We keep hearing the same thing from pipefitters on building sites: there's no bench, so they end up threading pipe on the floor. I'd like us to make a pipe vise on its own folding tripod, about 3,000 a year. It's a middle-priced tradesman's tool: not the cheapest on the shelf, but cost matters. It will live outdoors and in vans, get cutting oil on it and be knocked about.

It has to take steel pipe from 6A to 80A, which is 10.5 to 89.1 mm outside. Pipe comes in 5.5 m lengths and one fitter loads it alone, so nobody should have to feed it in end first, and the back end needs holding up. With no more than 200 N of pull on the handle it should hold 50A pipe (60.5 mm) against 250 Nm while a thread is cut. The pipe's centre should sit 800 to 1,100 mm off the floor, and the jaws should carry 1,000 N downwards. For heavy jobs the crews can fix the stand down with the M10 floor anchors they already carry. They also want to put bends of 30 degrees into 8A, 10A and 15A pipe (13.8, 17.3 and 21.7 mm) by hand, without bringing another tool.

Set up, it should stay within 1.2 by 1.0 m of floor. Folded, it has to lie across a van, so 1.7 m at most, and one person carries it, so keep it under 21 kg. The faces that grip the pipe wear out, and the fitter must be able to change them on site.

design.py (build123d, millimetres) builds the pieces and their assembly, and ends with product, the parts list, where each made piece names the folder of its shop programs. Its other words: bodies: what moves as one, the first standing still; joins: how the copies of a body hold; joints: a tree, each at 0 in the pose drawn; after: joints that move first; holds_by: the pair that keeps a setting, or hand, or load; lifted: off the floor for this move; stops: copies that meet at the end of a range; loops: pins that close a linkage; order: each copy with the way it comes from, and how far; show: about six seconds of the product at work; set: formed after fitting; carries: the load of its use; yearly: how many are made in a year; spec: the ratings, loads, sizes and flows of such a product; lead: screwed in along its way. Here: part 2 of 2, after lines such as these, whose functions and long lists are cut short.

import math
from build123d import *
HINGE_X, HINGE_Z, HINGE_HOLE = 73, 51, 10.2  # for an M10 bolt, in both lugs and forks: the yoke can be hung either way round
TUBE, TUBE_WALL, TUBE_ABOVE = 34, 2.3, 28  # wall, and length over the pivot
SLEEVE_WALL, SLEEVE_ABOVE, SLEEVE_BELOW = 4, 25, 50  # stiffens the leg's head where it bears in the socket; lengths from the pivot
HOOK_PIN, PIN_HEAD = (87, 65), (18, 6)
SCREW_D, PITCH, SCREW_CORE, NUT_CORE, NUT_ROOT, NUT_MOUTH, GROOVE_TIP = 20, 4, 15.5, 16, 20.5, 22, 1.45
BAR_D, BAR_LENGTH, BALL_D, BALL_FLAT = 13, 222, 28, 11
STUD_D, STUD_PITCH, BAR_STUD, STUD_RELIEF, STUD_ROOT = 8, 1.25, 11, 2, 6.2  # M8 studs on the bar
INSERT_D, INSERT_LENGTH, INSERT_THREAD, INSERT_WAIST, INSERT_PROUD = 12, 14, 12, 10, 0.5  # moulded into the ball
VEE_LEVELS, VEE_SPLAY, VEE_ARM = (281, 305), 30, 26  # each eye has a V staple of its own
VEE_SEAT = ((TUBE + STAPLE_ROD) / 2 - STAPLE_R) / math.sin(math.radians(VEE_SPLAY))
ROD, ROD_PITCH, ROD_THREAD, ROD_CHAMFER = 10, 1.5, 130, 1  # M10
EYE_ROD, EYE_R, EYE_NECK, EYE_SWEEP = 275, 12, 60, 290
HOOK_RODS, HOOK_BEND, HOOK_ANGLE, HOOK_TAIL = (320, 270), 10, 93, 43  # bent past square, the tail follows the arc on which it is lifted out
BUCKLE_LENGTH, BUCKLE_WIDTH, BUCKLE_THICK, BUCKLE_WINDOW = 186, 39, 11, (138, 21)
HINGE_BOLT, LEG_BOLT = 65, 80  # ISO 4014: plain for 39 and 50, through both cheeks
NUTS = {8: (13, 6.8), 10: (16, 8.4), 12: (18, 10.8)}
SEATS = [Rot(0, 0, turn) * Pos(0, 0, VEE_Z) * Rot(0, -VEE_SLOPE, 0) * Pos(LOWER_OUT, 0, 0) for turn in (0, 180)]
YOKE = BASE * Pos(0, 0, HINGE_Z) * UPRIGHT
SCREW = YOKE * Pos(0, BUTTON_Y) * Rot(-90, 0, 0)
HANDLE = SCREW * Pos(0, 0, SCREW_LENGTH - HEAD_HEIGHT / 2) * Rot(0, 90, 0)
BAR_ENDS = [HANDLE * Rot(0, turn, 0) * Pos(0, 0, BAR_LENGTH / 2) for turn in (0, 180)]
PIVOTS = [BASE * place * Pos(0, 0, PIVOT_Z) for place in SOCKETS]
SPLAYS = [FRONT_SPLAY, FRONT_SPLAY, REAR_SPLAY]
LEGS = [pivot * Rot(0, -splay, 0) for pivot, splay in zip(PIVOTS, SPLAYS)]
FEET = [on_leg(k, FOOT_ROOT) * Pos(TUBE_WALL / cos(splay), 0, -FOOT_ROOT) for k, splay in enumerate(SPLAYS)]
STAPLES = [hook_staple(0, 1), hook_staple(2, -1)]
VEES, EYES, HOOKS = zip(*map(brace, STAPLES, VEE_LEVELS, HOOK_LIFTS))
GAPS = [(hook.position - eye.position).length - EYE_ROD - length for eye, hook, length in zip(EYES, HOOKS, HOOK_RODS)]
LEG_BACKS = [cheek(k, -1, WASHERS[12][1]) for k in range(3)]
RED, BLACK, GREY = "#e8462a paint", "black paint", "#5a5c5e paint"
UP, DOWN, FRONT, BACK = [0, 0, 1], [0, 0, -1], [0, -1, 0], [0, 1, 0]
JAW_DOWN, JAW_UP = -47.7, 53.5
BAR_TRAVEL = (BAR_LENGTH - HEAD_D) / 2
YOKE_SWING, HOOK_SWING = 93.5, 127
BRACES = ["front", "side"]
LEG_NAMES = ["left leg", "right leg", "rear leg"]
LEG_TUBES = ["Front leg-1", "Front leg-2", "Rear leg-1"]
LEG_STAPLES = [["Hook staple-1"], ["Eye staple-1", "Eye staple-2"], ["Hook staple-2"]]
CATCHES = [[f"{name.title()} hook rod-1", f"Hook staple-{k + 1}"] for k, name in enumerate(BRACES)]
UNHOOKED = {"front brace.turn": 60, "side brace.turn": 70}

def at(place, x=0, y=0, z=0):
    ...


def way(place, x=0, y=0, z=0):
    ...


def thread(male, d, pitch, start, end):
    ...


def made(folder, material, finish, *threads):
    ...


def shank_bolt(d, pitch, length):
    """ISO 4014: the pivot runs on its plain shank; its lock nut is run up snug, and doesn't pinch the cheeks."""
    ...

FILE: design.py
def brace_joints(k, name):
    """Each thread runs in until the rods meet, and out until the rod's last two threads, punched over, reach the window's end; the hook rod's is left-handed. The lock nut runs back to the end of the rod's thread."""
    turn, inside = 360 / ROD_PITCH, (BUCKLE_LENGTH - GAPS[k]) / 2
    lock, out = turn * (ROD_THREAD - inside - NUTS[ROD][1]), turn * ((BUCKLE_WINDOW[0] - GAPS[k]) / 2 - 2 * ROD_PITCH)
    free = {f"{name} brace.turn": 20, LEG_NAMES[2 * k]: SPLAYS[2 * k]}  # unhooked, and the other leg folded away

    def screw(joint, on, moves, toward, pitch, span, **more):
        return {"name": f"{name} {joint}", "type": "screw", "on": f"{name} {on}", "moves": f"{name} {moves}", "at": at(EYES[k]),
                "axis": way(EYES[k], toward), "pitch": pitch, "range": span, **more}

    return [
        # turned upward, the hook leaves its staple at 4 degrees and passes beside its leg; for carrying, the brace is laid up along the right leg
        {"name": f"{name} brace", "type": "ball", "on": "right leg", "moves": f"{name} eye rod", "at": at(EYES[k]), "axis": way(EYES[k], y=-1), "slack": True},
        screw("lock", "eye rod", "lock nut", -1, ROD_PITCH, [0, lock]),
        # in use it is turned hooked in, on both rods at once, 3 mm a turn
        screw("turnbuckle", "eye rod", "turnbuckle", 1, ROD_PITCH, [-turn * GAPS[k], out],
              after={f"{name} lock": lock, **free}, holds_by=[f"Lock nut-{k + 1}", f"Turnbuckle-{k + 1}"]),
        screw("hook rod", "turnbuckle", "hook rod", -1, -ROD_PITCH, [-turn * GAPS[k], out], after=free),
    ]


def brace_steps(k, name):
    """The eye is threaded on its staple before that is welded."""
    return [
        {"group": f"{name} eye", "steps": [
            {"put": [f"Eye staple-{k + 1}"]},
            {"put": [f"Eye rod-{k + 1}"], "from": way(VEES[k] * Rot(0, 0, -VEE_SPLAY), -1), "travel": VEE_ARM + ROD,
             "turn": {"at": at(VEES[k], VEE_SEAT), "axis": way(VEES[k], z=1), "angle": 90 - VEE_SPLAY}}]},
        {"put": [f"@{name} eye"], "from": way(VEES[k], 1), "travel": TUBE},
    ]


def leg_steps(k):
    if k == 1:  # nuts, turnbuckles and hook rods go on after coating, and the braces are hooked in last of all
        fittings = [*brace_steps(0, "front"), *brace_steps(1, "side"),
                    *[{"put": [copy], "from": way(EYES[i], 1), "travel": ROD_THREAD} for i, name in enumerate(BRACES)
                      for copy in (f"Lock nut-{i + 1}", f"Turnbuckle-{i + 1}", f"{name.title()} hook rod-1")]]
        coming = DOWN
    else:
        fittings = [{"put": LEG_STAPLES[k], "from": way(STAPLES[k // 2], -1), "travel": TUBE}]
        coming = way(HOOKS[k // 2] * Rot(0, HOOK_ANGLE, 0), 1)
    return [
        {"group": LEG_NAMES[k], "steps": [
            {"put": [LEG_TUBES[k]]},
            {"put": [f"Leg sleeve-{k + 1}"], "from": way(LEGS[k], z=1), "travel": SLEEVE_ABOVE + SLEEVE_BELOW + 5},
            {"put": [f"Foot-{k + 1}"], "from": way(FEET[k], 1), "travel": 20}, *fittings]},
        {"put": ["@" + LEG_NAMES[k]], "from": coming, "travel": 60},
        {"put": [f"Leg bolt-{k + 1}"], "from": way(LEG_BACKS[k], z=-1), "travel": LEG_BOLT + 5},
        *[{"put": [f"Leg {piece}-{k + 1}"], "from": way(LEG_BACKS[k], z=1), "travel": 33} for piece in ("washer", "nut")],
    ]


product = {
    "name": "Tripod yoke pipe vise",
    "yearly": 3000,
    "pieces": {
        "Base": made("base", "ductile iron", RED),
        "Yoke": made("yoke", "ductile iron", RED),
        "Hook": made("hook", "ductile iron", RED),
        "Slide half": made("slide_half", "ductile iron", RED),
        "Turnbuckle": made("turnbuckle", "ductile iron", RED, *[  # the thread at +x is left-handed
            (False, ROD, ROD_PITCH, [side * BUCKLE_LENGTH / 2, 0, 0], [side * BUCKLE_WINDOW[0] / 2, 0, 0]) for side in (-1, 1)]),
        "Feed screw": made("feed_screw", "steel C45", "zinc steel"),
        "Handle bar": made("handle_bar", "steel C45", "zinc steel", *[
            (True, STUD_D, STUD_PITCH, [0, 0, side * BAR_LENGTH / 2], [0, 0, side * (BAR_LENGTH / 2 + BAR_STUD)]) for side in (-1, 1)]),
        "Ball": made("ball", "bakelite", "#e8462a plastic"),
        "Hook pin": {**made("hook_pin", "mild steel S235", RED), "set": True},
        "Upper jaw": made("upper_jaw", "steel C45", "blackened steel"),
        "Lower jaw": made("lower_jaw", "steel C45", "blackened steel"),
        "Front leg": made("front_leg", "structural steel S355", BLACK),
        "Rear leg": made("rear_leg", "structural steel S355", BLACK),
        "Leg sleeve": made("leg_sleeve", "structural steel S355", BLACK),
        "Foot": made("foot", "mild steel S235", BLACK),
        "Hook staple": made("hook_staple", "mild steel S235", BLACK),
        "Eye staple": made("eye_staple", "mild steel S235", BLACK),
        "Eye rod": made("eye_rod", "structural steel S355", BLACK, (True, ROD, ROD_PITCH, [EYE_ROD, 0, 0], [EYE_ROD - ROD_THREAD, 0, 0])),
        **{f"{name.title()} hook rod": made(f"{name}_hook_rod", "mild steel S235", GREY, (True, ROD, ROD_PITCH, [-length, 0, 0], [ROD_THREAD - length, 0, 0]))
           for name, length in zip(BRACES, HOOK_RODS)},  # left-handed
        "Jaw screw": {"bought": "ISO10642 M6x20", "finish": "blackened steel"},  # with thread lock
        "Hinge bolt": shank_bolt(10, 1.5, HINGE_BOLT),
        "Hinge washer": {"bought": "ISO7089 M10"},
        "Hinge nut": {"bought": "ISO7040 M10"},
        "Ball washer": {"bought": f"ISO7089 M{STUD_D}"},  # passes the knock of the sliding bar to the insert, and stands clear of the plastic
        "Ball insert": {"bought": f"closed knurled insert M{STUD_D} x {INSERT_LENGTH}, for moulding in", "material": "free-cutting steel 11SMnPb30", "finish": "zinc steel",
                        "threads": [thread(False, STUD_D, STUD_PITCH, [0, 0, 0], [0, 0, INSERT_THREAD])]},  # screwed on with thread lock
        "Slide bolt": {"bought": "ISO4017 M8x40"},
        "Slide washer": {"bought": "ISO7089 M8"},
        "Slide nut": {"bought": "ISO7040 M8"},
        "Leg bolt": shank_bolt(12, 1.75, LEG_BOLT),
        "Leg washer": {"bought": "ISO7089 M12"},
        "Leg nut": {"bought": "ISO7040 M12"},
        "Lock nut": {"bought": "ISO4032 M10", "finish": "blackened steel"},
    },
    "bodies": {
        "base": ["Base-1"],
        "yoke": ["Yoke-1", "Hook pin-1", "Hinge bolt-1", "Hinge washer-1", "Hinge nut-1"],
        "hook": ["Hook-1"],
        "screw": ["Feed screw-1"],
        "handle": ["Handle bar-1"] + [f"{piece}-{k}" for piece in ("Ball washer", "Ball insert", "Ball") for k in (1, 2)],
        "slide": [f"Slide {piece}-{k}" for piece in ("half", "bolt", "washer", "nut") for k in (1, 2)] + ["Upper jaw-1"],
        **{name: [LEG_TUBES[k], f"Leg sleeve-{k + 1}", f"Foot-{k + 1}", *LEG_STAPLES[k]] for k, name in enumerate(LEG_NAMES)},
        **{f"{name} {body}": [copy] for k, name in enumerate(BRACES) for body, copy in (
            ("eye rod", f"Eye rod-{k + 1}"), ("lock nut", f"Lock nut-{k + 1}"), ("turnbuckle", f"Turnbuckle-{k + 1}"), ("hook rod", f"{name.title()} hook rod-1"))},
    },
    "joins": [*[[tube, other, "weld"] for k, tube in enumerate(LEG_TUBES) for other in (f"Leg sleeve-{k + 1}", f"Foot-{k + 1}", *LEG_STAPLES[k])],  # MIG
              ["Hook pin-1", "Yoke-1", "stake"], *[[f"Ball-{k}", f"Ball insert-{k}", "overmould"] for k in (1, 2)]],
    "joints": [
        {"name": "yoke", "type": "hinge", "on": "base", "moves": "yoke", "at": at(YOKE, -HINGE_X), "axis": FRONT, "range": [0, YOKE_SWING], "after": {"hook": 20}},
        # with the yoke open it falls 3 degrees further in, until it lies on the limb
        {"name": "hook", "type": "hinge", "on": "yoke", "moves": "hook", "at": at(YOKE, *HOOK_PIN), "axis": FRONT, "range": [0, HOOK_SWING], "holds_by": "hand"},
        {"name": "screw", "type": "screw", "on": "yoke", "moves": "screw", "at": at(SCREW), "axis": UP, "pitch": PITCH,
         "range": [JAW_DOWN * 360 / PITCH, JAW_UP * 360 / PITCH]},
        {"name": "slide", "type": "slide", "on": "yoke", "moves": "slide", "at": at(SCREW), "axis": UP, "range": [JAW_DOWN, JAW_UP]},
        {"name": "handle", "type": "turn-slide", "on": "screw", "moves": "handle", "at": at(HANDLE), "axis": [1, 0, 0], "range": [-BAR_TRAVEL, BAR_TRAVEL]},
        *[{"name": name, "type": "hinge", "on": "base", "moves": name, "at": at(PIVOTS[k]), "axis": way(PIVOTS[k], y=1), "range": [0, SPLAYS[k]],
           "after": UNHOOKED, "holds_by": CATCHES[k // 2], "lifted": True} for k, name in enumerate(LEG_NAMES)],
        *brace_joints(0, "front"), *brace_joints(1, "side"),
    ],
    "loops": [{"between": ["screw", "slide"], "at": at(SCREW), "axis": UP}],
    "stops": [
        {"joint": "yoke", "at": 0, "between": ["Yoke-1", "Base-1"]},
        {"joint": "yoke", "at": YOKE_SWING, "between": ["Yoke-1", "Base-1"]},
        {"joint": "hook", "at": 0, "between": ["Hook-1", "Base-1"]},
        {"joint": "hook", "at": HOOK_SWING, "between": ["Hook-1", "Yoke-1"]},
        {"joint": "slide", "at": JAW_DOWN, "between": ["Upper jaw-1", "Lower jaw-1"]},
        {"joint": "slide", "at": JAW_UP, "between": ["Slide half-1", "Yoke-1"]},
        {"joint": "handle.slide", "at": -BAR_TRAVEL, "between": ["Ball washer-1", "Feed screw-1"]},
        {"joint": "handle.slide", "at": BAR_TRAVEL, "between": ["Ball washer-2", "Feed screw-1"]},
        *[{"joint": name, "at": end, "between": [LEG_TUBES[k], "Base-1"]} for k, name in enumerate(LEG_NAMES) for end in (0, SPLAYS[k])],
    ],

    "order": [
        {"put": ["Base-1"]},
        *[{"put": [f"{piece}-{k + 1}"], "from": way(seat, z=1), "travel": 30} for k, seat in enumerate(SEATS) for piece in ("Lower jaw", "Jaw screw")],
        {"group": "head", "steps": [
            {"put": ["Yoke-1"]},
            {"put": ["Feed screw-1"], "from": UP, "travel": 125, "lead": PITCH, "at": at(SCREW)},
            {"put": ["Slide half-2"], "from": BACK, "travel": 40},
            {"put": ["Upper jaw-1"], "from": FRONT, "travel": 70},
            {"put": ["Slide half-1"], "from": FRONT, "travel": 40},
            {"put": ["Slide bolt-1", "Slide bolt-2"], "from": FRONT, "travel": 45},
            {"put": ["Slide washer-1", "Slide washer-2"], "from": BACK, "travel": 20},
            {"put": ["Slide nut-1", "Slide nut-2"], "from": BACK, "travel": 20},
            {"put": ["Handle bar-1"], "from": [1, 0, 0], "travel": 150},
            *[step for k, end in enumerate(BAR_ENDS, 1) for step in (
                {"put": [f"Ball washer-{k}"], "from": way(end, z=1), "travel": 15},
                {"group": f"ball {k}", "steps": [{"put": [f"Ball insert-{k}"]}, {"put": [f"Ball-{k}"], "from": way(end, z=1), "travel": 15}]},
                {"put": [f"@ball {k}"], "from": way(end, z=1), "travel": 15})]]},
        {"put": ["@head"], "from": UP, "travel": 50},
        {"put": ["Hinge bolt-1"], "from": FRONT, "travel": HINGE_BOLT + 5},
        {"put": ["Hinge washer-1"], "from": BACK, "travel": 30},
        {"put": ["Hinge nut-1"], "from": BACK, "travel": 30},
        {"put": ["Hook-1"], "from": [1, 0, 0], "travel": 40},
        {"put": ["Hook pin-1"], "from": FRONT, "travel": 45},  # its hollow tail takes about 10 kN, from a hand-held squeezer
        *leg_steps(1), *leg_steps(0), *leg_steps(2),
    ],
    "show": [
        {"move": {"hook": 20}, "seconds": 0.5},
        {"move": {"yoke": YOKE_SWING}, "seconds": 1.2},
        {"move": {"yoke": 0}, "seconds": 1.2},
        {"move": {"hook": 0}, "seconds": 0.4},
        {"move": {"screw": -3600}, "seconds": 3, "steady": True},
    ],
    "carries": [{"on": ["Lower jaw-1", "Lower jaw-2"], "newtons": 1000}],
    "spec": {
        "grams": 19500,
        "work": [{"drive": "screw", "by": "arm", "out": "slide", "travel": JAW_UP - JAW_DOWN, "newtons": 10000}],
        "loads": [{"joint": "screw", "newton_metres": 30}],
    },
}
